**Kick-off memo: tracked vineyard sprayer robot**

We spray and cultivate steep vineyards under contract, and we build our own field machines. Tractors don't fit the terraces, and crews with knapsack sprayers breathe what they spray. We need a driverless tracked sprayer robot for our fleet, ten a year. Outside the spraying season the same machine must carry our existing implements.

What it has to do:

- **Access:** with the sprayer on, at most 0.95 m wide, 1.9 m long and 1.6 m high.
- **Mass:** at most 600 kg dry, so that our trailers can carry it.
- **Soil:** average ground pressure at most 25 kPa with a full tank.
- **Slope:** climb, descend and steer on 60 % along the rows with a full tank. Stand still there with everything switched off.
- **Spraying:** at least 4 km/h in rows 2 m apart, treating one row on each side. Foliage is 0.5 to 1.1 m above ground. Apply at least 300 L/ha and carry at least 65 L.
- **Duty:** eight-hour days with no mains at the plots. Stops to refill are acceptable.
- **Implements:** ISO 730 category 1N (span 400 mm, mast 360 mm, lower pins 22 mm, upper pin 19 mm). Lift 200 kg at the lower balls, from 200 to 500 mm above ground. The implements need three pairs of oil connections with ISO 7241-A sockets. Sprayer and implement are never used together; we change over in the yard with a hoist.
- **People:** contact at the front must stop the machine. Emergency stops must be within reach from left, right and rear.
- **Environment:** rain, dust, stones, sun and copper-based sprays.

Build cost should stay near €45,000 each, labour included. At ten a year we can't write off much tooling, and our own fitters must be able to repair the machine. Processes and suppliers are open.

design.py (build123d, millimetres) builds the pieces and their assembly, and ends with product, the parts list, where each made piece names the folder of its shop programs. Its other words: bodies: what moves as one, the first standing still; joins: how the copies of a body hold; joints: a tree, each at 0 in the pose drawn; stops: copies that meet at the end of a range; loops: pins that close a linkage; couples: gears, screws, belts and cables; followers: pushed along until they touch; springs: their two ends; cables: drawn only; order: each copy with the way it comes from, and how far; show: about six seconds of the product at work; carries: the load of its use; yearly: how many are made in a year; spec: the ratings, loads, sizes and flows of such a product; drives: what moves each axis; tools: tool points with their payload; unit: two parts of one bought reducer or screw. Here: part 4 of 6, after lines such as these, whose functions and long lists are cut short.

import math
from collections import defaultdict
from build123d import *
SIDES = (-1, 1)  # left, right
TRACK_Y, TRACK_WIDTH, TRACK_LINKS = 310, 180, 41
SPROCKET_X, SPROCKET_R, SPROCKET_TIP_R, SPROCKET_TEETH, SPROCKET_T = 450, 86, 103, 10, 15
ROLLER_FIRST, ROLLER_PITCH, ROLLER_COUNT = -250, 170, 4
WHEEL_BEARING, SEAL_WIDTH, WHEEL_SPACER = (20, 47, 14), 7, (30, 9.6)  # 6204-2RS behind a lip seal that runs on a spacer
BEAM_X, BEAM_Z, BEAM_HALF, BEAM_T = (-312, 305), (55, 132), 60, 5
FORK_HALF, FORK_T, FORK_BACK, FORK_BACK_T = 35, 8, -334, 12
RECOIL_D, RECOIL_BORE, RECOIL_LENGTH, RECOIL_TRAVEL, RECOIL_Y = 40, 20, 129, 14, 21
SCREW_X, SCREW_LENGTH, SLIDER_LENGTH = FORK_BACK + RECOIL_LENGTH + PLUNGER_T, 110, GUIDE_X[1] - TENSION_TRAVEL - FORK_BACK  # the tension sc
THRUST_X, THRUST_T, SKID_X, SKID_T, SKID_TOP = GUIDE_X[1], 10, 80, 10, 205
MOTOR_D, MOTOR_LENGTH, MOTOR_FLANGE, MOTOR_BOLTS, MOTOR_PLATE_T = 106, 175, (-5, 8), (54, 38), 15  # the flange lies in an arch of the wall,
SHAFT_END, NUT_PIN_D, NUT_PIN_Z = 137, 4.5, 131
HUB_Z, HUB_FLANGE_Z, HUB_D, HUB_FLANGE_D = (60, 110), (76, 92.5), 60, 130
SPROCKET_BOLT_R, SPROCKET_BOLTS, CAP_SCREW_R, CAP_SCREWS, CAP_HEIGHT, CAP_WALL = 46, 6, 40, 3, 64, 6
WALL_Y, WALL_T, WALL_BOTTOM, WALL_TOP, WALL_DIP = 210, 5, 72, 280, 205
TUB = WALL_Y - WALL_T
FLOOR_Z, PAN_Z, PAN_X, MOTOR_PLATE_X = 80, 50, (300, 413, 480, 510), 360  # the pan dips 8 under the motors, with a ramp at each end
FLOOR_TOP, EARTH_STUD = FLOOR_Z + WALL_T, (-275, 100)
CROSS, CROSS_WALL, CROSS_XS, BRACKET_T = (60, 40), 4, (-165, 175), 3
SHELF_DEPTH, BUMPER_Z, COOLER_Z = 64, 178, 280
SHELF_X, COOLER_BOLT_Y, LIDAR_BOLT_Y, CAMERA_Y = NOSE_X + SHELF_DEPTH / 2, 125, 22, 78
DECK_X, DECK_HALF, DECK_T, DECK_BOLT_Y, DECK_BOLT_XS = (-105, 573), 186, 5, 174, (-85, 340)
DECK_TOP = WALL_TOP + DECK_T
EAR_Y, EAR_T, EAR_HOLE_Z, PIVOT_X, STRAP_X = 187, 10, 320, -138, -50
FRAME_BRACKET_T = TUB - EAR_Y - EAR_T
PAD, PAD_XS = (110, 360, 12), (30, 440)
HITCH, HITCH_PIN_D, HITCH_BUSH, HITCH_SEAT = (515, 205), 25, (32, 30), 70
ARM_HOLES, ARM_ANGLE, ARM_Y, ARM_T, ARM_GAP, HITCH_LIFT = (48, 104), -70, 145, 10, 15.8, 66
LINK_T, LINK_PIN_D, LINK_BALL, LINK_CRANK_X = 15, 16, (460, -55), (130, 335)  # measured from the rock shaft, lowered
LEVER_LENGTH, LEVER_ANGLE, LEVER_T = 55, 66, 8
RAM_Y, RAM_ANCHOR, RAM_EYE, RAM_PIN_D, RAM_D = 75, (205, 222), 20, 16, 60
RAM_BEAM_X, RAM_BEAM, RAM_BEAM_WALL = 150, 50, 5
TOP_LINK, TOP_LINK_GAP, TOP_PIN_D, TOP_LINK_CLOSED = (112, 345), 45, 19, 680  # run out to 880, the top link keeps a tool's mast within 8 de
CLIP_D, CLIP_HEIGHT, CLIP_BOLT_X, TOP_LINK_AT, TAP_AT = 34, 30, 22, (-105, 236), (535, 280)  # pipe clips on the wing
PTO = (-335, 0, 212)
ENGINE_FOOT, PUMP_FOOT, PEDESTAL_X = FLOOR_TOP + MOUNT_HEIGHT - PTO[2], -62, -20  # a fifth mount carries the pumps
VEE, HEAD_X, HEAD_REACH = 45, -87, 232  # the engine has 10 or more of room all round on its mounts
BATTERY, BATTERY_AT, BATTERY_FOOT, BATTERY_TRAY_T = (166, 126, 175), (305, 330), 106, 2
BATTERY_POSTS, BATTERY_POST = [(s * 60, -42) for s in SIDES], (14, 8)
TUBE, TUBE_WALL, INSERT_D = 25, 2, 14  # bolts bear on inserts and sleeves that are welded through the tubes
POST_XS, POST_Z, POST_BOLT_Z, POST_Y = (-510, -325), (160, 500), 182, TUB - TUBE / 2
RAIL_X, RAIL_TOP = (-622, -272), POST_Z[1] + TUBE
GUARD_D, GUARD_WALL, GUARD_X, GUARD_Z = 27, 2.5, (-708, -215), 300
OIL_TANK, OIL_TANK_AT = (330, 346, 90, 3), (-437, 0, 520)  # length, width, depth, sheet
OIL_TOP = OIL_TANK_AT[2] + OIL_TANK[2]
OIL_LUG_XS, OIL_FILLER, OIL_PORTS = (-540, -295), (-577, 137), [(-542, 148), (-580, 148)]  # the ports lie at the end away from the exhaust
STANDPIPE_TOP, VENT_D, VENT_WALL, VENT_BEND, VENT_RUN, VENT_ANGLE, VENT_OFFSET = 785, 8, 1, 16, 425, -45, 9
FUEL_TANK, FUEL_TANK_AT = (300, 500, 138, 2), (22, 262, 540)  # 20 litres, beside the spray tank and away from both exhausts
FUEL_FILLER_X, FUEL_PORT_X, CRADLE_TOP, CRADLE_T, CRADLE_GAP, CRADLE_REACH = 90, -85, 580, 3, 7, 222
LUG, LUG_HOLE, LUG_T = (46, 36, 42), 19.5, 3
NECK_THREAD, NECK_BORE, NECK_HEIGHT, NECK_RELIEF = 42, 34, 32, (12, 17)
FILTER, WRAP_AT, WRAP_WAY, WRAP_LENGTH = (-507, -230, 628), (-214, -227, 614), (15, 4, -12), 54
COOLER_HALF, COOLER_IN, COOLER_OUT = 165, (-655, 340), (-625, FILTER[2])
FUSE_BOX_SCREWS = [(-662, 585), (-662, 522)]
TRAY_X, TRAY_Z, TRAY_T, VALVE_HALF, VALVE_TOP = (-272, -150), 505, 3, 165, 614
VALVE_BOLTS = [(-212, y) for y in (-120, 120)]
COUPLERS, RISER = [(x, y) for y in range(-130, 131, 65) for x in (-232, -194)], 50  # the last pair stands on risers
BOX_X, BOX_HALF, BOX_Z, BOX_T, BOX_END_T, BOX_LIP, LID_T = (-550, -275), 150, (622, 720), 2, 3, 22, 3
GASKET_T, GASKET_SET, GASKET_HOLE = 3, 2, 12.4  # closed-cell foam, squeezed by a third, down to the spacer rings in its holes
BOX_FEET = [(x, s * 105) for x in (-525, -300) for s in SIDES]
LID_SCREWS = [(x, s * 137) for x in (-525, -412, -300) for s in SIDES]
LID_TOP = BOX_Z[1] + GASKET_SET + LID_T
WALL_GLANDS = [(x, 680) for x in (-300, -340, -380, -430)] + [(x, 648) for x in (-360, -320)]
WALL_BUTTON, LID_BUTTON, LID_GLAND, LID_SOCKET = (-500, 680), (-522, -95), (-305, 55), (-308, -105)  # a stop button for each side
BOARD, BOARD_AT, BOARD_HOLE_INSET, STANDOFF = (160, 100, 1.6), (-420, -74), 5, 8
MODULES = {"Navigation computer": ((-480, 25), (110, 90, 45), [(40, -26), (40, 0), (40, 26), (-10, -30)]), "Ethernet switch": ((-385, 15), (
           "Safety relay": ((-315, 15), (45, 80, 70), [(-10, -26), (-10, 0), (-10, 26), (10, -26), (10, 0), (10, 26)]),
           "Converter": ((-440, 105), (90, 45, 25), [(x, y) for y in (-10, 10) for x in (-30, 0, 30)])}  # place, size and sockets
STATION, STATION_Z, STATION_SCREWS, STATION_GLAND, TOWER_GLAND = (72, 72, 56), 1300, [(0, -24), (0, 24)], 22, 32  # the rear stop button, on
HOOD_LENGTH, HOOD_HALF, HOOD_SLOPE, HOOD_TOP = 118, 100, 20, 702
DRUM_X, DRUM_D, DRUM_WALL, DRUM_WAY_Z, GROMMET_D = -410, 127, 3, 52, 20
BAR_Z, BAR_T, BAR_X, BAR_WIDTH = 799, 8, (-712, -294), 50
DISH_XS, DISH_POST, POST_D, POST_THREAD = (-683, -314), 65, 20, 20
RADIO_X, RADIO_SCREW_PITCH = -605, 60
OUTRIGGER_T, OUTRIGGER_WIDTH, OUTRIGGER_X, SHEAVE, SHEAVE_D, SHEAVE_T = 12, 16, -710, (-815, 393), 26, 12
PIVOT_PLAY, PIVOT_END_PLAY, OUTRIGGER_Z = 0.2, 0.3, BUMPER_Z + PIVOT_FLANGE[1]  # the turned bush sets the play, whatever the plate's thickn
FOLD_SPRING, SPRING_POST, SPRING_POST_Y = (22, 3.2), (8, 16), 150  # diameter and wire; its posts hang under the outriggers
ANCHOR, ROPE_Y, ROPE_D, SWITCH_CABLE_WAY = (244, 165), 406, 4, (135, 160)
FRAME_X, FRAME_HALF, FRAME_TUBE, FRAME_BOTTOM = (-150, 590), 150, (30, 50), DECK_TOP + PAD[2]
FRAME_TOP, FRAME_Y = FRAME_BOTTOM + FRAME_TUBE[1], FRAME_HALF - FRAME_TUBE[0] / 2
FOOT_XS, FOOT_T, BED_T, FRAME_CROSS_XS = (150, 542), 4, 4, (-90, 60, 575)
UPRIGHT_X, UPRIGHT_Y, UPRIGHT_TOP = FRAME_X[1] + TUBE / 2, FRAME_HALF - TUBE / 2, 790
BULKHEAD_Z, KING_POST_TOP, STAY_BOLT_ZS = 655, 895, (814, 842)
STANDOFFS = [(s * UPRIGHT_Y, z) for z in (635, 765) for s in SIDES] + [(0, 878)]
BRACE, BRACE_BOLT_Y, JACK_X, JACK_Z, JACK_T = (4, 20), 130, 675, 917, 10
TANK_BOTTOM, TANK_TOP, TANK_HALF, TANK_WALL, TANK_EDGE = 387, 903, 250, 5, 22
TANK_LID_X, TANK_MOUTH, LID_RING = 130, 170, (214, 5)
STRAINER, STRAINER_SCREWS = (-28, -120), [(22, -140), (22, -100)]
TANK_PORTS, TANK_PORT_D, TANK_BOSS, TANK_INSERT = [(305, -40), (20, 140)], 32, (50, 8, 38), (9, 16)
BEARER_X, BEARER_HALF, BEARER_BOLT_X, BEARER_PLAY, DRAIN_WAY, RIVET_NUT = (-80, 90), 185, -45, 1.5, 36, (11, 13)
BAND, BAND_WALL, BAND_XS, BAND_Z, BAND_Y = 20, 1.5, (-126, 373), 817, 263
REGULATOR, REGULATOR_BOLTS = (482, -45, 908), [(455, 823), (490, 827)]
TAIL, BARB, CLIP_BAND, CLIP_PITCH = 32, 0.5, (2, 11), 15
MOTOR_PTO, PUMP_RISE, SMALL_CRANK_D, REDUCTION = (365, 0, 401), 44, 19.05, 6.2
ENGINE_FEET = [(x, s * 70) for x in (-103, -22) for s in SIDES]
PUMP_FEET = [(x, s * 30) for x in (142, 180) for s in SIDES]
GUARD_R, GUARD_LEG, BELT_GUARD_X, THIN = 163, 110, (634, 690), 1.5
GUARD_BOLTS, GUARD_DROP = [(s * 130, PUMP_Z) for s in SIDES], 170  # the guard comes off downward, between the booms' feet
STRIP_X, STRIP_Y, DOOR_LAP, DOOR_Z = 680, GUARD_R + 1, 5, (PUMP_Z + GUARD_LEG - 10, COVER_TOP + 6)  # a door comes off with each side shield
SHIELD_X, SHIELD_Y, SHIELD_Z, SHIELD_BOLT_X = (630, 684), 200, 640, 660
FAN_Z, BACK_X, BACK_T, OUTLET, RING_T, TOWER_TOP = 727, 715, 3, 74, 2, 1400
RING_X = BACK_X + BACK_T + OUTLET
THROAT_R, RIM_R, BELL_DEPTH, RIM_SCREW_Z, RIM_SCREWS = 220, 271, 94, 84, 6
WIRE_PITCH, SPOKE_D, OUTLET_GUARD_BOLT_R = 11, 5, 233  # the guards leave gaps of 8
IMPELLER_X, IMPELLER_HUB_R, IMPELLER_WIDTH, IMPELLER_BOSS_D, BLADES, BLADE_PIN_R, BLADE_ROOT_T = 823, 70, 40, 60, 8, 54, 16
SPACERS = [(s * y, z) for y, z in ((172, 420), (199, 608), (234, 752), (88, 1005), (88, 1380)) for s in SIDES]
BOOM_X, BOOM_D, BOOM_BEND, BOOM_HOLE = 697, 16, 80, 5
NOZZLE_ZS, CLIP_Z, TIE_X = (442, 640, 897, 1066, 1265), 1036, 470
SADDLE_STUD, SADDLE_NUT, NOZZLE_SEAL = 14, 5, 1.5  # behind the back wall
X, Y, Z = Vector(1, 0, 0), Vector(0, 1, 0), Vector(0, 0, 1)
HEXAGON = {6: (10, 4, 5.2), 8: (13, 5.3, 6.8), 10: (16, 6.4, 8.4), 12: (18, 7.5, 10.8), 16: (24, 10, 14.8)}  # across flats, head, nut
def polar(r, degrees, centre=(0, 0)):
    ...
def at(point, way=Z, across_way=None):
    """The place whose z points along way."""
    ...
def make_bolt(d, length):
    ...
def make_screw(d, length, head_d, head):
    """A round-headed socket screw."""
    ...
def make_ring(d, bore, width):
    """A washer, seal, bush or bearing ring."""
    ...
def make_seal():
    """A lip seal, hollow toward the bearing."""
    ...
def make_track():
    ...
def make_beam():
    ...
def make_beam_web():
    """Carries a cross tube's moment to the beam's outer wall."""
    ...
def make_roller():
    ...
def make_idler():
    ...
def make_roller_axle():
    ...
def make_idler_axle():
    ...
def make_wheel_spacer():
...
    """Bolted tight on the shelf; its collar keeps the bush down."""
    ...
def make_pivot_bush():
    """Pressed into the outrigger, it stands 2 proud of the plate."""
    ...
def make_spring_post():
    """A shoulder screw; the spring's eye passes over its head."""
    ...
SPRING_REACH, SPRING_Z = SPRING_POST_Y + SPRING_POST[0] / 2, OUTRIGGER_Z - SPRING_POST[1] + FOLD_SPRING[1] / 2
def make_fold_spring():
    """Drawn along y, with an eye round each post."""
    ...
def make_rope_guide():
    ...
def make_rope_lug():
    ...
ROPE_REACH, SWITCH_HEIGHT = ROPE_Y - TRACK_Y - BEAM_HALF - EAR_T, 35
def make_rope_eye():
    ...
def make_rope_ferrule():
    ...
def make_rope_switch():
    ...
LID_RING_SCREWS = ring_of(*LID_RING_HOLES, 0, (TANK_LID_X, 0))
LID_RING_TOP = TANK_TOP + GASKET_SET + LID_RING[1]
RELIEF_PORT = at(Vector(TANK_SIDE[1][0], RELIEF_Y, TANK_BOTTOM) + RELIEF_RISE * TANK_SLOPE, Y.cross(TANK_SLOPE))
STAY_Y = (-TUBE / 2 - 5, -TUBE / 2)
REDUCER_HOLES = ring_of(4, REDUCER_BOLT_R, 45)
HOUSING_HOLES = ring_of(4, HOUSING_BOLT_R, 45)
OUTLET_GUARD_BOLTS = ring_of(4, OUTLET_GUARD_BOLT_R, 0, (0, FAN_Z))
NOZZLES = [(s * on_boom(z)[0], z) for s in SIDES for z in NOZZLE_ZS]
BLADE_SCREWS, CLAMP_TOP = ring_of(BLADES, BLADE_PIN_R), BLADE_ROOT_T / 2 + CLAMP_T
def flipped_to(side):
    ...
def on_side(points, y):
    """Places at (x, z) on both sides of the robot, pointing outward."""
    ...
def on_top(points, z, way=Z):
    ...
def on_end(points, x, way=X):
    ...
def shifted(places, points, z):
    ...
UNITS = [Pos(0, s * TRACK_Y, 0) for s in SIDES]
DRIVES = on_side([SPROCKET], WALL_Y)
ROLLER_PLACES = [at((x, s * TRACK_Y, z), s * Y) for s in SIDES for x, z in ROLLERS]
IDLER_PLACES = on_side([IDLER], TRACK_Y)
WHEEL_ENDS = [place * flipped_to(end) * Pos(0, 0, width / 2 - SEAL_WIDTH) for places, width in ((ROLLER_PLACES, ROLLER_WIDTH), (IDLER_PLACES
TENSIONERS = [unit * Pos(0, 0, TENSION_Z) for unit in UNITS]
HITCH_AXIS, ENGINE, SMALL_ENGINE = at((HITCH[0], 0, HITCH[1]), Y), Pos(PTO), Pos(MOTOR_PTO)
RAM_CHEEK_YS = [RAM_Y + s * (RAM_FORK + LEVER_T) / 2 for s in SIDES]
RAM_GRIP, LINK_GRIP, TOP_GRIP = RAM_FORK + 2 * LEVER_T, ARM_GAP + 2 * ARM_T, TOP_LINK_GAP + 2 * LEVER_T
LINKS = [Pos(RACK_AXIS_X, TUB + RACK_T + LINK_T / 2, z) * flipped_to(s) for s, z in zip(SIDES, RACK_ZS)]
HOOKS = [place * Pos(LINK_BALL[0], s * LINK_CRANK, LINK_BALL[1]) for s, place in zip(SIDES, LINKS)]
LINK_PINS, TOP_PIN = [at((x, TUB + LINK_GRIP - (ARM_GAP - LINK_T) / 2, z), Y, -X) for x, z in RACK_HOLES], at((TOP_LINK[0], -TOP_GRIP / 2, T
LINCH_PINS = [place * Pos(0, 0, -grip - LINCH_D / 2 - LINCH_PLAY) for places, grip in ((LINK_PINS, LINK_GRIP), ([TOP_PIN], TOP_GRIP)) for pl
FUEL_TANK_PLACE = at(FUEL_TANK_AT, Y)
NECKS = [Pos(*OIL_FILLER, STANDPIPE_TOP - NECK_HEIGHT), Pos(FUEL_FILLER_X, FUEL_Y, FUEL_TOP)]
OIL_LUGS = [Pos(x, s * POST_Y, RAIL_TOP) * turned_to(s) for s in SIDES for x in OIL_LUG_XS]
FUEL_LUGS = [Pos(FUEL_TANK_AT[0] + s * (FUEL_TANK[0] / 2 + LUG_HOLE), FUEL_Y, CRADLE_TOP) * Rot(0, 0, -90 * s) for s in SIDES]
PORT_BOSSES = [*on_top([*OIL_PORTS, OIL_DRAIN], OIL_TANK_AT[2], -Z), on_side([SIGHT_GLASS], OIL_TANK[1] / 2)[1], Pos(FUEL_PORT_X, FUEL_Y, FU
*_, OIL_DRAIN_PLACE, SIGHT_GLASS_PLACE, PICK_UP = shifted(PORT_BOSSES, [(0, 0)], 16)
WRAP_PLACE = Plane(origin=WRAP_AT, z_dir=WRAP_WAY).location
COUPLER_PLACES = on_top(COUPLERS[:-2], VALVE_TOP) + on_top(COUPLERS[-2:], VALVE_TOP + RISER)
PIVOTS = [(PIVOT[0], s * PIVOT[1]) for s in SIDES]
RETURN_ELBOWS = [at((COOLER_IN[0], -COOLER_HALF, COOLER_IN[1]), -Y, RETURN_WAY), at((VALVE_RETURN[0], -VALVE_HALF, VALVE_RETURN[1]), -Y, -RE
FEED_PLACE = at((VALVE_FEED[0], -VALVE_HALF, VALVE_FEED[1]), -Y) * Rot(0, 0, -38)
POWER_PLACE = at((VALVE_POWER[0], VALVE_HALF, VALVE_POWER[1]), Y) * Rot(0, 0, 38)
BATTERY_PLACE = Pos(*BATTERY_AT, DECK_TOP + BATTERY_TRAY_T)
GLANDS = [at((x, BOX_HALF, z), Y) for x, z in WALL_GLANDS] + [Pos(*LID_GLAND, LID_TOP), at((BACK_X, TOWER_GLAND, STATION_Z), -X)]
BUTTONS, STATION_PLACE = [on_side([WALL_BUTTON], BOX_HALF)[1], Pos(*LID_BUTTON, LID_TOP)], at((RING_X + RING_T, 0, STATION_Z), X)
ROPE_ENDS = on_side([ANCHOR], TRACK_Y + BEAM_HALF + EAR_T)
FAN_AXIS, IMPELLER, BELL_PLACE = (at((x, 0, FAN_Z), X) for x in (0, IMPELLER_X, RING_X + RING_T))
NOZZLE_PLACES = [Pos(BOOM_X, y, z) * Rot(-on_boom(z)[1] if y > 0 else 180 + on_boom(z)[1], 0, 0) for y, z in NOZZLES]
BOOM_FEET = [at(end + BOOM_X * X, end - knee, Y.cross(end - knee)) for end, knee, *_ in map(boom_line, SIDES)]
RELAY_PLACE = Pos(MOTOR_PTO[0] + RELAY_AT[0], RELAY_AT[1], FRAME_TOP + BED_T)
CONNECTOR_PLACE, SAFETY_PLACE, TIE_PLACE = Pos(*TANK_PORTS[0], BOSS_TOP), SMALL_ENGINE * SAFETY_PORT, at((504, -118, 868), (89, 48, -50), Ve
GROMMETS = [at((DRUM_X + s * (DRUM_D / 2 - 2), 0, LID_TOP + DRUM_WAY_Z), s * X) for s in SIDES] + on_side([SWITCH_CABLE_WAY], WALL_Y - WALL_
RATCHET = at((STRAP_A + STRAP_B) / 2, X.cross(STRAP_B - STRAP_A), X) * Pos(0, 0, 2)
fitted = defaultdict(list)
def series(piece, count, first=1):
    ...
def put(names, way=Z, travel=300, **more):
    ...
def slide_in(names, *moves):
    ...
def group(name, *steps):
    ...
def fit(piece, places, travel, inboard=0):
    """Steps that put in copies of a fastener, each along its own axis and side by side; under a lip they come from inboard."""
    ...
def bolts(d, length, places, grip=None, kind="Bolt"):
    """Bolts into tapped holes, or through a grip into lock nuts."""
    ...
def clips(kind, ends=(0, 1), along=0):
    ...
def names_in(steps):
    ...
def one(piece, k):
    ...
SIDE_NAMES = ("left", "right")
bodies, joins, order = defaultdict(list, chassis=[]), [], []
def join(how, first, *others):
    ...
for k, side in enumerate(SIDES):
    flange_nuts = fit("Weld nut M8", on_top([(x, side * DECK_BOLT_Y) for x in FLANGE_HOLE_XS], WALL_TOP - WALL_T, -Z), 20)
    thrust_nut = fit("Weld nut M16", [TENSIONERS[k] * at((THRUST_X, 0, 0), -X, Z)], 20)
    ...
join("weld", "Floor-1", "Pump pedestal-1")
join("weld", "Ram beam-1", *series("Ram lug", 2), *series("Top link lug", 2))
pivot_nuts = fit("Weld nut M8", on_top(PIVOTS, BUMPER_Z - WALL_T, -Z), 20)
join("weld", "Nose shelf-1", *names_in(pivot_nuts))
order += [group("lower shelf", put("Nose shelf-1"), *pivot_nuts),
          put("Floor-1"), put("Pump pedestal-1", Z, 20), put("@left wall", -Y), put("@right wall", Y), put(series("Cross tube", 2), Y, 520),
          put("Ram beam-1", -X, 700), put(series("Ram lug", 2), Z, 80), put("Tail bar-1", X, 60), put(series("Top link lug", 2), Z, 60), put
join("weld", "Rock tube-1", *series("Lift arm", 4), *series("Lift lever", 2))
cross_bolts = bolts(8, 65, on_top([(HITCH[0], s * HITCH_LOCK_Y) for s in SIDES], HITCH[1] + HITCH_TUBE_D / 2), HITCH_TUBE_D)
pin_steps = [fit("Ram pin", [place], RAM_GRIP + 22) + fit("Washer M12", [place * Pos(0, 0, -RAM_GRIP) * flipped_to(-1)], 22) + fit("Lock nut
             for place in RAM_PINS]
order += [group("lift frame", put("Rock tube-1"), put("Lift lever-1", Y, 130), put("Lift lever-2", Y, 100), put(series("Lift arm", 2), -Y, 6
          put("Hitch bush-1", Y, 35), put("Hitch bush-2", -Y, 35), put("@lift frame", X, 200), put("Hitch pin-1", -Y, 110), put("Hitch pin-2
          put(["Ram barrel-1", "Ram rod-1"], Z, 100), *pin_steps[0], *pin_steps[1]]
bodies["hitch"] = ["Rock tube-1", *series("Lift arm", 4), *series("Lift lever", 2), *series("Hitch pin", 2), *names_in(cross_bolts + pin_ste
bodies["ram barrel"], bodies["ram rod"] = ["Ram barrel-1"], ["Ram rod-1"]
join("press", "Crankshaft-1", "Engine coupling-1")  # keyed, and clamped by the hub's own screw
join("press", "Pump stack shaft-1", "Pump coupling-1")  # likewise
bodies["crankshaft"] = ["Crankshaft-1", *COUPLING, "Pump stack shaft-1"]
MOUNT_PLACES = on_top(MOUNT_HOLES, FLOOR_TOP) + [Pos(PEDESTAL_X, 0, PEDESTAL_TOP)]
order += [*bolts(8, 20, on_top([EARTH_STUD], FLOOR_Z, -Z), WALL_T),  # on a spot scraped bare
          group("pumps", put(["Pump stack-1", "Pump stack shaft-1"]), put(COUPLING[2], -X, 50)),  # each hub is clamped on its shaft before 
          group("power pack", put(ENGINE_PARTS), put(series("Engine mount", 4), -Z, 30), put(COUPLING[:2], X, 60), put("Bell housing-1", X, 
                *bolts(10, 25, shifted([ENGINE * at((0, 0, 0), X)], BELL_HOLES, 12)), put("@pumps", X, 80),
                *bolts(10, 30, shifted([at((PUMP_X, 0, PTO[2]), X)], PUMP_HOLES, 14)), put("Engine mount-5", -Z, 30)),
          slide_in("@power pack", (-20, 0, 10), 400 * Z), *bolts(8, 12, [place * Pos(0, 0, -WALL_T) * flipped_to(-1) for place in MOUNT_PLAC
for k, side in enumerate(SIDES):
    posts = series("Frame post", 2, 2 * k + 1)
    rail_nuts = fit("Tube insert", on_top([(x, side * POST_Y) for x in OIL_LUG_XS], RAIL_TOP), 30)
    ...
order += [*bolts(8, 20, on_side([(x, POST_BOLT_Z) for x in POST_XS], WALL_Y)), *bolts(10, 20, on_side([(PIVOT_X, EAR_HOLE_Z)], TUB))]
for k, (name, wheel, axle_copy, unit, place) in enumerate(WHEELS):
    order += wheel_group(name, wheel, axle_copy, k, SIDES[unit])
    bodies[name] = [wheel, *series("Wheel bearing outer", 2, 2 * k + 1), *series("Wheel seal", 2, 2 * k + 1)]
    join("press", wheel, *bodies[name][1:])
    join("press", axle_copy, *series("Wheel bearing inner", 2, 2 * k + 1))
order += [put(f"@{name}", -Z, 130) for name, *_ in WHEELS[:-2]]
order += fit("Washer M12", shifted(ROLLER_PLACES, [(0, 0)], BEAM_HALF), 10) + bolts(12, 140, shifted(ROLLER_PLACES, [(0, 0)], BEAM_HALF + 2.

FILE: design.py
for k, side in enumerate(SIDES):
    name, drive, tensioner = SIDE_NAMES[k], [DRIVES[k]], TENSIONERS[k]
    cheeks, guides = series("Fork cheek", 2, 2 * k + 1), series("Spring guide", 2, 2 * k + 1)
    join("press", one("Plunger", k), *guides)
    join("press", one("Motor shaft", k), one("Spring pin", k))
    join("weld", one("Fork back", k), one("Slider", k), *cheeks)
    screw = fit(f"Bolt M16x{SCREW_LENGTH}", [tensioner * at((SCREW_X + SCREW_LENGTH, 0, 0), X)], SCREW_LENGTH)
    lock_nut = fit("Nut M16", [tensioner * at((THRUST_X + THRUST_T + HEXAGON[16][2], 0, 0), -X)], SCREW_LENGTH)
    fork = [put(one("Fork back", k)), put(one("Slider", k), X, 30), put(cheeks, -X, 30), put(series("Recoil spring", 2, 2 * k + 1), X, 200),
            group(f"{name} plunger", put(one("Plunger", k)), put(guides, -X, 10)), put(f"@{name} plunger", X, 200),
            *bolts(12, 180, [tensioner * at((FORK_BACK - FORK_BACK_T, y, z), -X) for y, z in RECOIL_AXES], kind="Screw")]  # these set the springs' length and slide in the fork
    idler_screw = bolts(12, 110, [IDLER_PLACES[k] * Pos(0, 0, FORK_HALF + FORK_T)], 2 * (FORK_HALF + FORK_T), "Screw")
    wheel = [put(one("Sprocket hub", k), side * Y, 90), put(one("Castle nut", k), side * Y, 30), put(one("Spring pin", k), X, 34), put(one("Sprocket", k), side * Y, 60),
             *bolts(10, 30, shifted(drive, SPROCKET_HOLES, HUB_FLANGE_Z[1] + SPROCKET_T)), put(one("Hub cap", k), side * Y, 70),
             *bolts(6, 90, shifted(drive, CAP_HOLES, HUB_FLANGE_Z[1] + SPROCKET_T + CAP_HEIGHT), kind="Screw")]
    order += [group(f"{name} adjuster", *screw, *lock_nut), put(f"@{name} adjuster", X, 90), group(f"{name} fork", *fork, put(f"@{name} idler", -X, 150), *idler_screw), put(f"@{name} fork", -X, 400),
              put([one("Track motor", k), one("Motor shaft", k)], side * Y, 400), *bolts(12, 25, shifted(drive, MOTOR_HOLES, MOTOR_FLANGE[1])), *wheel,
              {"put": [one("Track", k)], "in_place": "wound"}]  # an endless track, levered on with the idler drawn back
    bodies[f"{name} tension screw"], bodies[f"{name} lock nut"] = names_in(screw), names_in(lock_nut)
    bodies[f"{name} fork"] = [*names_in(fork + idler_screw), one("Idler axle", k), *[copy for piece in ("Wheel bearing inner", "Wheel spacer") for copy in series(piece, 2, 4 * ROLLER_COUNT + 2 * k + 1)]]
    bodies[f"{name} sprocket"] = [one("Motor shaft", k), *names_in(wheel)]

# Sensors and safety wire in the nose
for k, side in enumerate(SIDES):
    name = f"{SIDE_NAMES[k]} outrigger"
    arm = [put(one("Outrigger", k)), put(one("Pivot bush", k), -Z, 20), put(one("Rope guide", k), -Z, 20), *bolts(6, 20, on_top([(SHEAVE[0], side * SHEAVE[1])], OUTRIGGER_Z - SHEAVE_T, -Z)),
           *fit("Spring post", on_top([(OUTRIGGER_X, side * SPRING_POST_Y)], OUTRIGGER_Z - SPRING_POST[1], -Z), 15)]
    bodies[name] = names_in(arm)
    join("press", one("Outrigger", k), one("Pivot bush", k))
    order += [group(name, *arm), put(f"@{name}", -X, 100), slide_in(one("Pivot post", k), 30 * Z, -100 * X)]
order += [*bolts(8, 35, on_top(PIVOTS, BUMPER_Z + PIVOT_GRIP)),
          put(["Lidar-1", "Camera-1"], -X, 100), *bolts(6, 12, on_top([(SHELF_X, y) for y in (-LIDAR_BOLT_Y, LIDAR_BOLT_Y, CAMERA_Y)], BUMPER_Z - WALL_T, -Z)), put("Fold spring-1", -Z, 30),
          put(["Rope eye-1", "Rope ferrule-1"], -Y, 20), put("Rope switch-1", Y, 20), *bolts(8, 45, [ROPE_ENDS[1] * Pos(0, 0, SWITCH_HEIGHT)])]

# Oil tank with valves and filter; cooler
join("weld", "Oil tank shell-1", "Oil tank wrap-1", "Suction duct-1", *series("Tank lug", 4), *series("Port boss", 4))
join("weld", "Oil tank wrap-1", "Standpipe-1", "Vent pipe-1", *series("Box foot", 4), "Filter bracket-1", "Valve tray-1")
order += [group("oil tank", put("Oil tank shell-1"), put("Suction duct-1", Z, 100), group("oil tank top", put("Oil tank wrap-1"), put("Vent pipe-1", -Z, 190)), put("@oil tank top", Z, 100),
                put(series("Tank lug", 2), -Y, 20), put([*series("Tank lug", 2, 3), "Port boss-4"], Y, 20), put(series("Port boss", 3), -Z, 20),
                put("Standpipe-1", Z, 180), put([*series("Box foot", 4), "Filter bracket-1"], Z, 20), put("Valve tray-1", X, 20), put("Oil drain valve-1", -Z, 20), put("Sight glass-1", Y, 20),
                put(["Valve bank-1", "Valve driver-1"], Z, 130), *bolts(8, 16, on_top(VALVE_BOLTS, TRAY_Z, -Z))),
          put("@oil tank", Z, 150), *bolts(8, 16, shifted(OIL_LUGS, [(0, 0)], LUG_T)), put("Filler cap-1", Z, 20),
          put("Oil cooler-1", -X, 100), *bolts(8, 16, on_top([(SHELF_X, s * COOLER_BOLT_Y) for s in SIDES], COOLER_Z - WALL_T, -Z)),
          put("Fuse box-1", -Y, 30), *bolts(6, 80, [at((x, -COOLER_HALF - 70, z), -Y) for x, z in FUSE_BOX_SCREWS], kind="Screw"),
          put("Cooler nipple-1", -Y, 20), group("filter", put("Filter head-1"), put("Filter elbow-1", -X, 20)), put("@filter", -Y, 30),
          *bolts(8, 16, [at((FILTER[0] + s * 21, FILTER[1] + 28, FILTER[2] + 2), Y) for s in SIDES]),
          put("Filter can-1", Z, 30), put("Hose end-1", X, 20), put(series("Return elbow", 2), -Y, 30), put("Feed elbow-1", -Y, 30), put("Power elbow-1", Y, 30),
          put(series("Coupler riser", 2), Z, 20), put(series("Quick coupler", len(COUPLERS)), Z, 20), put(series("Dust cap", len(COUPLERS)), Z, 20),
          {"put": ["Spiral wrap-1"], "in_place": "wound"}]

# Control box and aerials
standoffs, clinch_nuts = fit("Board standoff", on_top(BOARD_POSTS, BOX_Z[0]), 20), fit("Clinch nut M6", on_top(LID_SCREWS, BOX_Z[1] - BOX_T, -Z), 10, inboard=25)
join("press", "Control box-1", *names_in(standoffs + clinch_nuts))  # clinched: the sheet flows into their grooves
join("weld", "Box end-1", "Control box-1", "Hood-1")
join("weld", "Box end-2", "Control box-1")
join("weld", "Drum-1", "Box lid-1", "Aerial bar-1")
join("glue", "Box lid-1", "Lid gasket-1")
inside, wing_nuts = Pos(0, 0, -BOX_T) * flipped_to(-1), fit("Weld nut M8", on_top(BATTERY_HOLES + CLIP_HOLES, WALL_TOP, -Z), 20)
join("weld", "Deck-1", "Fuel cradle-1", *names_in(wing_nuts))
order += [group("control box", put("Control box-1"), put("Box end-1", -X, 20), put("Box end-2", X, 20), put("Hood-1", -X, 20), *standoffs, *clinch_nuts,
                put(series("Gland", len(WALL_GLANDS)), Y, 20), *fit("Gland nut M20", [place * inside for place in GLANDS[:-2]], 30),
                put("Stop button-1", Y, 45), *fit("Button nut M22", [BUTTONS[0] * inside], 40),
                put([one(name, 0) for name in MODULES], Z, 120), *bolts(4, 8, on_top(MODULE_SCREWS, BOX_Z[0], -Z), kind="Screw"),
                put("Drive board-1", Z, 120), *bolts(3, 6, on_top(BOARD_POSTS, BOX_Z[0] + STANDOFF + BOARD[2]), kind="Screw")),
          put("@control box", Z, 200), *bolts(6, 12, on_top(BOX_FEET, BOX_Z[0] + BOX_T)), *fit("Spacer ring", on_top(LID_SCREWS, BOX_Z[1]), 10),
          group("lid", put("Box lid-1"), put("Drum-1", Z, 20), put("Aerial bar-1", Z, 20), put("Lid gasket-1", -Z, 20), *fit("Grommet", GROMMETS[:2], 12),
                put([one("Gland", len(WALL_GLANDS)), "Service socket-1", "Stop button-2"], Z, 45),
                *fit("Gland nut M20", on_top([LID_GLAND, LID_SOCKET], LID_TOP - LID_T, -Z), 12), *fit("Button nut M22", on_top([LID_BUTTON], LID_TOP - LID_T, -Z), 40),
                put("Radio-1", -X, 200), *bolts(6, 16, on_top([(RADIO_X + s * RADIO_SCREW_PITCH / 2, 0) for s in SIDES], BAR_Z + BAR_T)),
                put(series("Dish post", 2), Z, 20), *bolts(8, 20, on_top([(x, 0) for x in DISH_XS], BAR_Z, -Z)),
                put(["Dish base-1", "Dish dome-1"], Z, 30), put(["Dish base-2", "Dish dome-2"], Z, 30)),
          put("@lid", Z, 100), *bolts(6, 12, on_top(LID_SCREWS, LID_TOP)),
          *fit("Grommet", GROMMETS[2:], 8), group("deck", put("Deck-1"), put("Fuel cradle-1", Z, 20), *wing_nuts, put(series("Pipe clip", len(CLIPS)), Z, 20), *bolts(8, 16, on_top(CLIP_HOLES, DECK_TOP + 4))),
          put("@deck", Z, 100),
          *bolts(8, 16, on_top([(x, s * DECK_BOLT_Y) for x in DECK_BOLT_XS for s in SIDES], DECK_TOP)), put(series("Deck pad", 2), Z, 20),
          put("Top link pin-1", -Y, 90), put("Linch pin-5", Z, 30), put("Linch ring-5", Y, 20)]
join("snap", "Drum-1", *series("Grommet", 2))
join("snap", "Right wall-1", "Grommet-3")
join("glue", "Deck-1", *series("Deck pad", 2))

# Air tower
COUNT = len(NOZZLE_ZS)
for k, boom in enumerate(("Left boom-1", "Right boom-1")):
    saddles = series("Boom saddle", COUNT, k * COUNT + 1)
    join("solder", boom, *saddles, one("Boom cap", k), one("Hose tail", k))  # silver-brazed with a torch
    order.append(group(f"{SIDE_NAMES[k]} boom", put(boom), put(saddles, X, 30), put(one("Boom cap", k), Z, 20), put(one("Hose tail", k), BOOM_FEET[k].z_axis.direction, 20)))
join("weld", "Back wall-1", "Mast-1", *series("Guard strip", 2))
join("weld", "Mast-1", "Jack lug-1")
shield_nuts = fit("Shield nut", [at((SHIELD_BOLT_X, s * STRIP_Y, SHIELD_Z), -s * Y) for s in SIDES], 20)
for k, side in enumerate(SIDES):
    join("weld", one("Guard strip", k), one("Shield nut", k))
    join("weld", one("Shield spacer", k), one("Side shield", k), one("Guard door", k))
    order.append(group(f"{SIDE_NAMES[k]} door", put(one("Guard door", k)), put(one("Shield spacer", k), side * Y, 20), put(one("Side shield", k), side * Y, 20)))
join("weld", "Fan ring-1", "Fan bell-1", *series("Outlet spacer", len(SPACERS)), "Deflector-1", "Tower cap-1")
join("weld", "Guard back-1", "Guard band-1", *series("Guard spacer", 2))
join("press", "Bearing housing-1", *series("Fan bearing outer", 2))
join("press", "Fan shaft-1", *series("Fan bearing inner", 2), *series("Key", 2))
join("press", "Fan shaft-1", "Fan pulley-1")  # keyed, and clamped by the pulley's taper bush
join("press", "Spray pump shaft-1", "Pump pulley-1")  # likewise
join("press", "Small crankshaft-1", "Reducer pinion-1")  # a keyed sliding fit; each shaft is held by its unit's own bearings
join("clamp", "Right boom-1", "Boom clip-1")
blades = [put(one("Blade", k), (IMPELLER * Rot(0, 0, k * 360 / BLADES)).x_axis.direction, 40) for k in range(BLADES)] + [put("Hub clamp-1", X, 20)]
blade_screws = bolts(6, 35, shifted([IMPELLER], BLADE_SCREWS, CLAMP_TOP), kind="Screw")
end_screw = fit("Shaft washer", [IMPELLER * Pos(0, 0, IMPELLER_WIDTH / 2)], 10) + bolts(8, 20, [IMPELLER * Pos(0, 0, IMPELLER_WIDTH / 2 + 3)])
bodies["fan"] = ["Fan shaft-1", *series("Fan bearing inner", 2), *series("Key", 2), "Fan pulley-1", "Pulley spacer-1", "Impeller hub-1", *names_in(blades + blade_screws + end_screw)]
bodies["sprayer crankshaft"], bodies["spray pump shaft"] = ["Small crankshaft-1", "Reducer pinion-1"], ["Spray pump shaft-1", "Pump pulley-1"]
order += [group("fan spindle", put("Bearing housing-1"), put("Fan shaft-1", X, 160), put(["Fan bearing inner-1", "Fan bearing outer-1"], -X, 70),
                put(["Fan bearing inner-2", "Fan bearing outer-2"], X, 70), put("Pulley spacer-1", -X, 60), put(series("Key", 2), Z, 10)),
          group("bell", put("Fan ring-1"), put("Fan bell-1", X, 20), put(series("Outlet spacer", len(SPACERS)), -X, 20), put("Deflector-1", -Z, 40), put("Tower cap-1", Z, 20),
                put("Outlet guard-1", -X, 100), *bolts(6, 20, on_end(OUTLET_GUARD_BOLTS, RING_X - SPOKE_D - 1, -X), SPOKE_D + 1 + RING_T),
                put(["Stop station-1", "Station button-1"], X, 30), *bolts(6, 12, shifted([STATION_PLACE * flipped_to(-1)], STATION_SCREWS, RING_T))),
          group("impeller", put("Impeller hub-1"), *blades, *blade_screws), group("belt guard", put("Guard back-1"), put("Guard band-1", -X, 20), put(series("Guard spacer", 2), X, 20)),
          group("air tower", put("Back wall-1"), put(["Mast-1", *series("Guard strip", 2)], -X, 20), put("Jack lug-1", -X, 20), *shield_nuts, put("@fan spindle", X, 100),
                *bolts(8, 16, on_end([(y, FAN_Z + z) for y, z in HOUSING_HOLES], BACK_X, -X)), put("Fan pulley-1", -X, 40),
                put(f"Gland-{len(GLANDS)}", -X, 20), *fit("Gland nut M20", on_end([(TOWER_GLAND, STATION_Z)], BACK_X + BACK_T), 12),
                put("@left boom", -X, 100), put("@right boom", -X, 100), put("Boom clip-1", -X, 30),
                *fit("Saddle nut", [place * at((BACK_X + BACK_T - BOOM_X, 0, 0), X) for place in NOZZLE_PLACES], 20),
                *fit("Nozzle seal", [place * at((BACK_X + BACK_T + SADDLE_STUD - BOOM_X, 0, 0), X) for place in NOZZLE_PLACES], 10),
                *[put([one("Nozzle holder", k), one("Nozzle tip", k)], X, 20) for k in range(len(NOZZLES))])]

# Sprayer
SMALL_ENGINE_PARTS = [one(piece, 0) for piece in ("Small crankcase", "Small cowl", "Small fuel tank", "Small fuel cap", "Small silencer", "Small crankshaft")]
SPRAY_PUMP_PARTS = [one(piece, 0) for piece in ("Spray pump", "Reducer pinion", "Spray pump shaft", "Oil pot", "Oil pot cap")]
for k in range(2):
    join("weld", one("Sprayer rail", k), *series("Sprayer cross tube", 3), "Engine bed-1", "Pump bed-1", one("Front foot", k), one("Rear foot", k), one("Upright", k))
    join("crimp", one("Sprayer rail", k), one("Rivet nut M8", k))
    join("weld", one("Band side", k), *series("Band end", 2))
join("weld", "Bulkhead-1", *series("Upright", 2), "King post-1")
join("weld", "Band end-2", "Band stay-1", "Band brace-1")
join("weld", "Belt cover-1", "Shaft guard-1", *series("Standoff", len(STANDOFFS) - 1))
sleeves = fit("Crush sleeve", on_end(STANDOFFS, UPRIGHT_X) + [at((UPRIGHT_X, 0, z), Y) for z in STAY_BOLT_ZS], 30)
for place, name in zip(fitted["Crush sleeve"], series("Crush sleeve", len(fitted["Crush sleeve"]))):
    join("weld", "King post-1" if abs(place.position.Y) < 1 else one("Upright", place.position.Y > 0), name)
join("rests", "Spray tank-1", "Tank bearer-1")
join("tie", "Tank strap-1", "Spray tank-1")  # drawn tight over the tank by its ratchet
join("press", "Regulator-1", *series("Tap handle", 2))  # the handles turn with the spindles of the bought taps, which stand open
join("press", "Gauge-1", "Tap handle-3")
bearer_screws = on_top([(BEARER_BOLT_X, s * FRAME_Y) for s in SIDES], TANK_BOTTOM)
inserts = fit("Tank insert", on_top(LID_RING_SCREWS + STRAINER_SCREWS, TANK_TOP), 25)
join("crimp", "Spray tank-1", *names_in(inserts))
join("weld", "Spray tank-1", *series("Tank boss", 2), *series("Drain tail", 2))  # spin-welded from outside
join("rests", "Filling sieve-1", "Lid ring-1")
join("weld", "Fuel tank shell-1", "Fuel tank wrap-1", "Filler neck-1", "Port boss-5")
join("weld", "Fuel tank wrap-1", *series("Tank lug", 2, 5))
join("snap", "Top link-1", *series("Pipe clip", 2))
join("snap", "Drain tap-1", "Pipe clip-3")
joins += [[one("Rail tie", k), one("Sprayer rail", k), "tie"] for k in range(2)]
sump_clip, dip_clip = clips("drain", [0]), names_in(clips("lift", [2]))  # one goes on before the tank goes in, the other through the tank's mouth
hose_clips = [slide_in(dip_clip, -TAIL * Z, (TANK_LID_X - TANK_PORTS[0][0], -TANK_PORTS[0][1], 0), 150 * Z), *clips("lift", [0, 1]), *clips("drain", [1, 2, 3]), *clips("suction"),
              *clips("pressure"), *clips("pressure", along=CLIP_PITCH), *clips("boom", range(4)), *clips("return")]
bodies["tank lid"] = ["Tank lid-1"]
order += [group("belt cover", put("Belt cover-1"), put("Shaft guard-1", -X, 20), put(series("Standoff", len(STANDOFFS) - 1), X, 110)),
          group("sprayer", put(series("Sprayer rail", 2)), put([*series("Sprayer cross tube", 3), "Engine bed-1"], Z, 60), put("Pump bed-1", Z, 20),
                put(["Front foot-1", "Rear foot-1"], -Y, 20), put(["Front foot-2", "Rear foot-2"], Y, 20), put(series("Upright", 2), X, 20), put("Bulkhead-1", -X, 20), put("King post-1", X, 20), *sleeves,
                *fit("Rivet nut M8", shifted(bearer_screws, [(0, 0)], FRAME_TOP - TANK_BOTTOM - RIVET_NUT[1]), 20), put("Tank bearer-1", Z, 20), *fit("Countersunk screw M8x55", bearer_screws, 60),
                put("Stop relay-1", Z, 20), *bolts(8, 20, [RELAY_PLACE * Pos(0, 0, 2)], BED_T + 2), put(SMALL_ENGINE_PARTS, Z, 400), *bolts(8, 16, shifted([Pos(MOTOR_PTO[0], 0, FRAME_BOTTOM) * flipped_to(-1)], ENGINE_FEET, 0)),
                put(SPRAY_PUMP_PARTS, X, 300), *bolts(8, 20, shifted([at(MOTOR_PTO, X)], REDUCER_HOLES, 10)),
                *bolts(8, 16, shifted([Pos(MOTOR_PTO[0], 0, FRAME_TOP) * flipped_to(-1)], PUMP_FEET, 0)),  # the pump's foot is shimmed to its bed
                put("Safety valve-1", SAFETY_PLACE.z_axis.direction, 20), put("@belt cover", X, 70), put(one("Standoff", len(STANDOFFS) - 1), X, 20), put("Pump pulley-1", X, 40),
                *bolts(8, 40, [at((FRAME_X[1] - BACK_T * (BULKHEAD_Z < z < UPRIGHT_TOP), y, z), -X) for y, z in STANDOFFS]),
                put("@air tower", X, 150), *fit("Washer M8", on_end(STANDOFFS, BACK_X + BACK_T), 10), *bolts(8, 16, on_end(STANDOFFS, BACK_X + BACK_T + 1.6)),
                {"put": ["Belt-1"], "in_place": "wound"},  # from below, with guard and doors off and the tower let down in its slots
                *fit("Nut M8", [Pos(JACK_X, 0, JACK_Z + JACK_T)], 10), *bolts(8, 65, [Pos(JACK_X, 0, STANDOFFS[-1][1] + POST_D / 2 + 65)]),
                slide_in("@belt guard", -GUARD_DROP * Z, 150 * X), *bolts(6, 12, on_end(GUARD_BOLTS, BACK_X + BACK_T)),
                put("@bell", X, 150), *[step for place in on_end(SPACERS, BACK_X, -X) for step in fit("Bolt M6x16", [place], 60)],
                put("@impeller", X, 120), *end_screw, put("Fan guard-1", X, 30),
                *bolts(6, 12, [BELL_PLACE * at((*polar(RIM_R + THIN, k * 360 / RIM_SCREWS), RIM_SCREW_Z), (*polar(1, k * 360 / RIM_SCREWS), 0), Z) for k in range(RIM_SCREWS)]),
                put("@left door", -Y, 80), put("@right door", Y, 80), *bolts(8, 45, on_side([(SHIELD_BOLT_X, SHIELD_Z)], SHIELD_Y + THIN))),
          put("@sprayer", Z, 500), *bolts(8, 20, on_top([(x, s * DECK_BOLT_Y) for x in FOOT_XS for s in SIDES], DECK_TOP + FOOT_T)),
          group("spray tank", put("Spray tank-1"), put(series("Tank boss", 2), Z, 20), put("Drain tail-1", Y, 20), put("Drain tail-2", RELIEF_PORT.z_axis.direction, 20), *inserts, *sump_clip),
          put("@spray tank", Z, 600), {"put": ["Tank strap-1"], "in_place": "tied"}, put("Ratchet-1", RATCHET.z_axis.direction, 20), *bolts(10, 12, on_side([(STRAP_X, EAR_HOLE_Z)], EAR_Y + EAR_T + 2)),
          slide_in("Top link-1", 25 * Z, 1000 * X), put("Drain tap-1", Z, 40),
          group("fuel tank", put("Fuel tank shell-1"), put("Fuel tank wrap-1", Y, 170), put("Tank lug-5", -X, 20), put("Tank lug-6", X, 20), put(["Filler neck-1", "Port boss-5"], Z, 20),
                put("Fuel pick-up-1", Z, 520), put("Filler cap-2", Z, 20)),
          put("@fuel tank", Z, 320), *bolts(8, 20, shifted(FUEL_LUGS, [(0, 0)], LUG_T), LUG_T + CRADLE_T),
          group("band", put(series("Band side", 2)), put(series("Band end", 2), Z, 30), put(["Band stay-1", "Band brace-1"], X, 20)),
          put("@band", Z, 200), *bolts(8, 45, [at((UPRIGHT_X, STAY_Y[0], z), -Y) for z in STAY_BOLT_ZS], TUBE + 5),

          *bolts(8, 20, on_end([(BRACE_BOLT_Y, BAND_Z)], FRAME_X[1] - BACK_T - BRACE[0], -X), BRACE[0] + BACK_T),
          put(["Regulator-1", *series("Valve coil", 2)], -Y, 100), put(series("Tap handle", 2), Z, 12), put("Gauge-1", Z, 20), put("Tap handle-3", Z, 12),
          slide_in(names_in(bolts(6, 16, [at((x, STAY_Y[1], z), Y) for x, z in REGULATOR_BOLTS])), 40 * Y, 200 * Z),
          put("Tank connector-1", Z, 60), put("Return connector-1", Z, 520), put("Ring gasket-1", Z, 20), put("Lid ring-1", Z, 30), put("Strainer-1", Z, 30),
          *fit("Tank screw", on_top(LID_RING_SCREWS + STRAINER_SCREWS, LID_RING_TOP), 20), *hose_clips, put("Filling sieve-1", Z, 130), put("Tank lid-1", Z, 30),
          {"put": [*series("Rail tie", 2), "Hose tie-1"], "in_place": "tied"}]

# The lower links ride on their rack.
for k, name in enumerate(("Left lower link-1", "Right lower link-1")):
    join("weld", name, one("Link hook", k))
    order += [group(f"{SIDE_NAMES[k]} link", put(name), put([one("Link hook", k), one("Link ball", k)], X, 20)), put(f"@{SIDE_NAMES[k]} link", Y, 100)]
order += [put(series("Link pin", 4), Y, 60), put(series("Linch pin", 4), -X, 30), put(series("Linch ring", 4), -Y, 10)]

# The battery goes in last, from above.
join("glue", "Battery clamp-1", "Battery pad-1")
join("clamp", "Battery-1", "Battery fuse-1")
order += [put("Battery tray-1", Y, 150), put("Battery-1", Z, 200), group("battery clamp", put("Battery clamp-1"), put("Battery pad-1", -Z, 20)), put("@battery clamp", Z, 200),
          *fit("Bolt M8x16", on_top(BATTERY_HOLES, DECK_TOP + BATTERY_TRAY_T + BRACKET_T), 45, -120), put("Battery fuse-1", Z, 20)]


if __name__ == "__main__":

    def many(piece, places):
        return [place * piece for place in places]

    def fasteners(name):
        kind, size = name.split(" M")
        d, length = map(int, size.split("x"))
        piece = make_bolt(d, length) if kind == "Bolt" else make_screw(d, length, *SCREW_HEADS[d])
        return many(piece, fitted[name])

    SCREW_HEADS = {3: (5.6, 2.4), 4: (7.6, 2.2), 6: (10, 6), 12: (18, 12)}
    bearing_places = shifted(WHEEL_ENDS, [(0, 0)], -WHEEL_BEARING[2])
    spring_places = [place * at((FORK_BACK, y, z), X) for place in TENSIONERS for y, z in RECOIL_AXES]
    assembly = Compound(children=[
        Pos() * make_floor(),  # Floor-1
        Pos() * make_left_wall(),  # Left wall-1
        Pos() * make_right_wall(),  # Right wall-1
        *many(make_motor_plate(), [Pos(0, s * (TUB - MOTOR_PLATE_T / 2), 0) for s in SIDES]),  # Motor plate
        Pos(PEDESTAL_X, 0, 0) * make_pump_pedestal(),  # Pump pedestal-1
        *many(make_cross_tube(), [Pos(x, 0, FLOOR_TOP + CROSS[1] / 2) for x in CROSS_XS]),  # Cross tube
        *many(make_nose_shelf(), [Pos(SHELF_X, 0, z) for z in (BUMPER_Z, COOLER_Z)]),  # Nose shelf
        *many(make_ear(), [Pos(x, s * (EAR_Y + EAR_T / 2), EAR_HOLE_Z) for s in SIDES for x in (PIVOT_X, STRAP_X)]),  # Ear
        Pos(0, 0, WALL_TOP) * make_deck(),  # Deck-1
        *many(make_deck_pad(), [Pos(x, 0, DECK_TOP) for x in PAD_XS]),  # Deck pad
        *many(make_track(), UNITS),  # Track
        *many(make_beam(), UNITS),  # Beam
        *many(make_beam_web(), [unit * Pos(x, 0, 0) for unit in UNITS for x in CROSS_XS]),  # Beam web
        *many(make_roller(), ROLLER_PLACES),  # Roller
        *many(make_roller_axle(), ROLLER_PLACES),  # Roller axle
        *many(make_idler(), IDLER_PLACES),  # Idler
        *many(make_idler_axle(), IDLER_PLACES),  # Idler axle
        *many(make_ring(28.6, WHEEL_BEARING[0], WHEEL_BEARING[2]), bearing_places),  # Wheel bearing inner
        *many(make_ring(WHEEL_BEARING[1], 29.2, WHEEL_BEARING[2]), bearing_places),  # Wheel bearing outer
        *many(make_wheel_spacer(), WHEEL_ENDS),  # Wheel spacer
        *many(make_seal(), WHEEL_ENDS),  # Wheel seal
        *many(make_fork_cheek(), [unit * Pos(0, s * (FORK_HALF + FORK_T / 2), 0) for unit in UNITS for s in SIDES]),  # Fork cheek
        *many(make_fork_back(), [place * Pos(FORK_BACK, 0, 0) for place in TENSIONERS]),  # Fork back
        *many(make_slider(), [place * Pos(FORK_BACK, 0, 0) for place in TENSIONERS]),  # Slider
        *many(make_ring(RECOIL_D, RECOIL_BORE, RECOIL_LENGTH), spring_places),  # Recoil spring
        *many(make_spring_guide(), spring_places),  # Spring guide
        *many(make_plunger(), [place * Pos(FORK_BACK + RECOIL_LENGTH, 0, 0) for place in TENSIONERS]),  # Plunger
        *many(make_guide_tube(), TENSIONERS),  # Guide tube
        *many(make_thrust_plate(), [place * Pos(THRUST_X, 0, 0) for place in TENSIONERS]),  # Thrust plate
        *many(make_track_skid(), [unit * Pos(SKID_X, 0, 0) for unit in UNITS]),  # Track skid
        *many(make_track_motor(), DRIVES),  # Track motor
        *many(make_motor_shaft(), DRIVES),  # Motor shaft
        *many(make_sprocket_hub(), DRIVES),  # Sprocket hub
        *many(make_castle_nut(), shifted(DRIVES, [(0, 0)], HUB_Z[1])),  # Castle nut
        *many(make_ring(NUT_PIN_D, 2.5, 32), [drive * at((-16, 0, NUT_PIN_Z), X) for drive in DRIVES]),  # Spring pin
        *many(make_sprocket(), shifted(DRIVES, [(0, 0)], HUB_FLANGE_Z[1])),  # Sprocket
        *many(make_hub_cap(), shifted(DRIVES, [(0, 0)], HUB_FLANGE_Z[1] + SPROCKET_T)),  # Hub cap
        *many(make_hitch_boss(), on_side([HITCH], TUB - HITCH_BUSH[1])),  # Hitch boss
        *many(make_hitch_pin(), [at((HITCH[0], 0, HITCH[1]), s * Y, Z) for s in SIDES]),  # Hitch pin
        at(HITCH_AXIS.position, Y, Z) * make_rock_tube(),  # Rock tube-1
        *many(make_hitch_bush(), on_side([HITCH], TUB - HITCH_BUSH[1])),  # Hitch bush
        *many(make_lift_arm(), [Pos(HITCH[0], s * ARM_Y + cheek * (ARM_GAP + ARM_T) / 2, HITCH[1]) * Rot(0, -ARM_ANGLE, 0) for s in SIDES for cheek in SIDES]),  # Lift arm
        *many(make_lift_lever(), [Pos(HITCH[0], y, HITCH[1]) * Rot(0, -LEVER_ANGLE, 0) for y in RAM_CHEEK_YS]),  # Lift lever
        Pos(RAM_BEAM_X, 0, RAM_ANCHOR[1]) * make_ram_beam(),  # Ram beam-1
        *many(make_ram_lug(), [Pos(RAM_ANCHOR[0], y, RAM_ANCHOR[1]) for y in RAM_CHEEK_YS]),  # Ram lug
        Pos(PAN_X[-1], 0, 0) * make_tail_bar(),  # Tail bar-1
        *many(make_top_link_lug(), [Pos(0, s * (TOP_LINK_GAP + LEVER_T) / 2, 0) for s in SIDES]),  # Top link lug
        at((RAM_ANCHOR[0], RAM_Y, RAM_ANCHOR[1]), RAM_WAY, Y.cross(RAM_WAY)) * make_ram_barrel(),  # Ram barrel-1
        at((LEVER_TIP[0], RAM_Y, LEVER_TIP[1]), RAM_WAY, Y.cross(RAM_WAY)) * make_ram_rod(),  # Ram rod-1
        *many(make_shoulder_screw(RAM_PIN_D, RAM_GRIP), fitted["Ram pin"]),  # Ram pin
        TOP_PIN * make_headed_pin(TOP_PIN_D, TOP_GRIP),  # Top link pin-1
        Pos(0, TUB, 0) * make_link_rack(),  # Link rack-1
        LINKS[0] * make_left_lower_link(),  # Left lower link-1
        LINKS[1] * make_right_lower_link(),  # Right lower link-1
        *many(make_link_hook(), HOOKS),  # Link hook
        *many(make_link_ball(), HOOKS),  # Link ball
        *many(make_headed_pin(LINK_PIN_D, LINK_GRIP), LINK_PINS),  # Link pin
        *many(make_linch_pin(), LINCH_PINS),  # Linch pin
        *many(make_linch_ring(), LINCH_PINS),  # Linch ring
        Pos(*TOP_LINK_AT, DECK_TOP + CLIP_HEIGHT) * make_top_link(),  # Top link-1
        *many(make_pipe_clip(), on_top(CLIPS, DECK_TOP)),  # Pipe clip
        ENGINE * make_engine_block(),  # Engine block-1
        ENGINE * make_engine_shroud(),  # Engine shroud-1
        *many(make_rocker_cover(), [ENGINE * head for head in HEADS]),  # Rocker cover
        *many(make_cylinder_baffle(), [ENGINE * head * Rot(-VEE, 0, 0) for head in HEADS]),  # Cylinder baffle
        ENGINE * make_silencer(),  # Silencer-1
        ENGINE * make_crankshaft(),  # Crankshaft-1
        *many(make_engine_mount(), MOUNT_PLACES),  # Engine mount
        ENGINE * make_engine_coupling(),  # Engine coupling-1
        ENGINE * make_coupling_spider(),  # Coupling spider-1
        ENGINE * make_pump_coupling(),  # Pump coupling-1
        ENGINE * make_bell_housing(),  # Bell housing-1
        Pos(PUMP_X, 0, PTO[2]) * make_pump_stack(),  # Pump stack-1
        Pos(PUMP_X, 0, PTO[2]) * make_pump_stack_shaft(),  # Pump stack shaft-1
        Pos(*BATTERY_AT, DECK_TOP) * make_battery_tray(),  # Battery tray-1
        BATTERY_PLACE * make_battery(),  # Battery-1
        BATTERY_PLACE * make_battery_clamp(),  # Battery clamp-1
        BATTERY_PLACE * Pos(0, 0, BATTERY[2] + GASKET_SET) * make_battery_pad(),  # Battery pad-1
        BATTERY_PLACE * Pos(*BATTERY_POSTS[0], BATTERY[2]) * make_battery_fuse(),  # Battery fuse-1
        *many(make_guard_tube(), [Pos(0, s * (TUB + GUARD_D / 2), GUARD_Z) for s in SIDES]),  # Guard tube
        *many(make_tube_plug(), fitted["Tube plug"]),  # Tube plug
        *many(make_frame_post(), [Pos(x, s * POST_Y, 0) for s in SIDES for x in POST_XS]),  # Frame post
        *many(make_top_rail(), [Pos(0, s * POST_Y, RAIL_TOP - TUBE / 2) for s in SIDES]),  # Top rail
        *many(make_tube_insert(), fitted["Tube insert"]),  # Tube insert
        *many(make_frame_bracket(), [Pos(PIVOT_X, s * (TUB - FRAME_BRACKET_T / 2), EAR_HOLE_Z) for s in SIDES]),  # Frame bracket
        Pos(OIL_TANK_AT) * make_oil_tank_shell(),  # Oil tank shell-1
        Pos(OIL_TANK_AT) * make_oil_tank_wrap(),  # Oil tank wrap-1
        FUEL_TANK_PLACE * make_fuel_tank_shell(),  # Fuel tank shell-1
        FUEL_TANK_PLACE * make_fuel_tank_wrap(),  # Fuel tank wrap-1
        Pos(FUEL_TANK_AT[0], 0, 0) * make_fuel_cradle(),  # Fuel cradle-1
        PICK_UP * make_fuel_pick_up(),  # Fuel pick-up-1
        *many(make_tank_lug(), OIL_LUGS + FUEL_LUGS),  # Tank lug
        Pos(OIL_PORTS[0][0], 0, OIL_TANK_AT[2] + OIL_TANK[3]) * make_suction_duct(),  # Suction duct-1
        Pos(*OIL_FILLER) * Rot(0, 0, VENT_ANGLE) * make_vent_pipe(),  # Vent pipe-1
        NECKS[0] * make_standpipe(),  # Standpipe-1
        NECKS[1] * make_filler_neck(),  # Filler neck-1
        *many(make_filler_cap(), shifted(NECKS, [(0, 0)], NECK_HEIGHT)),  # Filler cap
        *many(make_port_boss(), PORT_BOSSES),  # Port boss
        SIGHT_GLASS_PLACE * make_sight_glass(),  # Sight glass-1
        OIL_DRAIN_PLACE * make_oil_drain_valve(),  # Oil drain valve-1
        WRAP_PLACE * make_spiral_wrap(),  # Spiral wrap-1
        *many(make_box_foot(), on_top(BOX_FEET, OIL_TOP)),  # Box foot
        Pos(FILTER) * Pos(0, 25, 0) * make_filter_bracket(),  # Filter bracket-1
        Pos(FILTER) * make_filter_head(),  # Filter head-1
        Pos(FILTER) * make_filter_can(),  # Filter can-1
        Pos(FILTER) * at((-47, 0, 0), -X) * make_filter_elbow(),  # Filter elbow-1
        Pos(FILTER) * at((47, 0, 0), X) * make_hose_end(),  # Hose end-1
        *many(make_hose_elbow(*RETURN_ELBOW), RETURN_ELBOWS),  # Return elbow
        FEED_PLACE * make_hose_elbow(*FEED_ELBOW),  # Feed elbow-1
        POWER_PLACE * make_hose_elbow(*POWER_ELBOW),  # Power elbow-1
        Pos() * make_oil_cooler(),  # Oil cooler-1
        at((COOLER_OUT[0], -COOLER_HALF, COOLER_OUT[1]), -Y) * make_cooler_nipple(),  # Cooler nipple-1
        Pos(0, -COOLER_HALF, 0) * make_fuse_box(),  # Fuse box-1
        Pos() * make_valve_tray(),  # Valve tray-1
        Pos() * make_valve_bank(),  # Valve bank-1
        Pos() * make_valve_driver(),  # Valve driver-1
        *many(make_coupler_riser(), on_top(COUPLERS[-2:], VALVE_TOP)),  # Coupler riser
        *many(make_quick_coupler(), COUPLER_PLACES),  # Quick coupler
        *many(make_dust_cap(), COUPLER_PLACES),  # Dust cap
        Pos() * make_control_box(),  # Control box-1
        *many(make_box_end(), [Pos(x - s * BOX_END_T / 2, 0, 0) for s, x in zip(SIDES, BOX_X)]),  # Box end
        Pos(0, 0, LID_TOP - LID_T) * make_lid_gasket(),  # Lid gasket-1
        Pos(0, 0, LID_TOP - LID_T) * make_box_lid(),  # Box lid-1
        Pos(BOX_X[0] - 2 * BOX_T * math.sin(math.radians(HOOD_SLOPE)), 0, HOOD_TOP) * Rot(0, -HOOD_SLOPE, 0) * make_hood(),  # Hood-1
        Pos(DRUM_X, 0, LID_TOP) * make_drum(),  # Drum-1
        Pos(0, 0, BAR_Z) * make_aerial_bar(),  # Aerial bar-1
        *many(make_dish_post(), [Pos(x, 0, BAR_Z + BAR_T) for x in DISH_XS]),  # Dish post
        *many(make_dish_base(), [Pos(x, 0, BAR_Z + BAR_T + DISH_POST) for x in DISH_XS]),  # Dish base
        *many(make_dish_dome(), [Pos(x, 0, BAR_Z + BAR_T + DISH_POST) for x in DISH_XS]),  # Dish dome
        Pos(RADIO_X, 0, BAR_Z) * make_radio(),  # Radio-1
        Pos(*BOARD_AT, BOX_Z[0] + STANDOFF) * make_drive_board(),  # Drive board-1
        Pos(*MODULES["Navigation computer"][0], BOX_Z[0] + BOX_T) * make_module("Navigation computer"),  # Navigation computer-1
        Pos(*MODULES["Ethernet switch"][0], BOX_Z[0] + BOX_T) * make_module("Ethernet switch"),  # Ethernet switch-1
        Pos(*MODULES["Safety relay"][0], BOX_Z[0] + BOX_T) * make_module("Safety relay"),  # Safety relay-1
        Pos(*MODULES["Converter"][0], BOX_Z[0] + BOX_T) * make_module("Converter"),  # Converter-1
        *many(make_gland(), GLANDS),  # Gland
        Pos(*LID_SOCKET, LID_TOP) * make_service_socket(),  # Service socket-1
        *many(make_grommet(), GROMMETS),  # Grommet
        *many(make_stop_button(), BUTTONS),  # Stop button
        STATION_PLACE * make_stop_station(),  # Stop station-1

        STATION_PLACE * Pos(0, 0, STATION[2]) * make_station_button(),  # Station button-1
        Pos(SHELF_X, 0, BUMPER_Z) * make_lidar(),  # Lidar-1
        Pos(SHELF_X, CAMERA_Y, BUMPER_Z) * make_camera(),  # Camera-1
        *many(make_outrigger(), [Pos(0, 0, OUTRIGGER_Z + OUTRIGGER_T / 2) * flipped_to(s) for s in SIDES]),  # Outrigger
        *many(make_spring_post(), fitted["Spring post"]),  # Spring post
        Pos(OUTRIGGER_X, 0, SPRING_Z) * make_fold_spring(),  # Fold spring-1
        *many(make_pivot_post(), on_top(PIVOTS, BUMPER_Z)),  # Pivot post
        *many(make_pivot_bush(), on_top(PIVOTS, BUMPER_Z)),  # Pivot bush
        *many(make_rope_guide(), [Pos(SHEAVE[0], s * SHEAVE[1], OUTRIGGER_Z - SHEAVE_T) for s in SIDES]),  # Rope guide
        *many(make_rope_lug(), [Pos(ANCHOR[0], s * (TRACK_Y + BEAM_HALF + EAR_T / 2), ANCHOR[1]) for s in SIDES]),  # Rope lug
        ROPE_ENDS[0] * make_rope_eye(),  # Rope eye-1
        ROPE_ENDS[0] * make_rope_ferrule(),  # Rope ferrule-1
        ROPE_ENDS[1] * make_rope_switch(),  # Rope switch-1
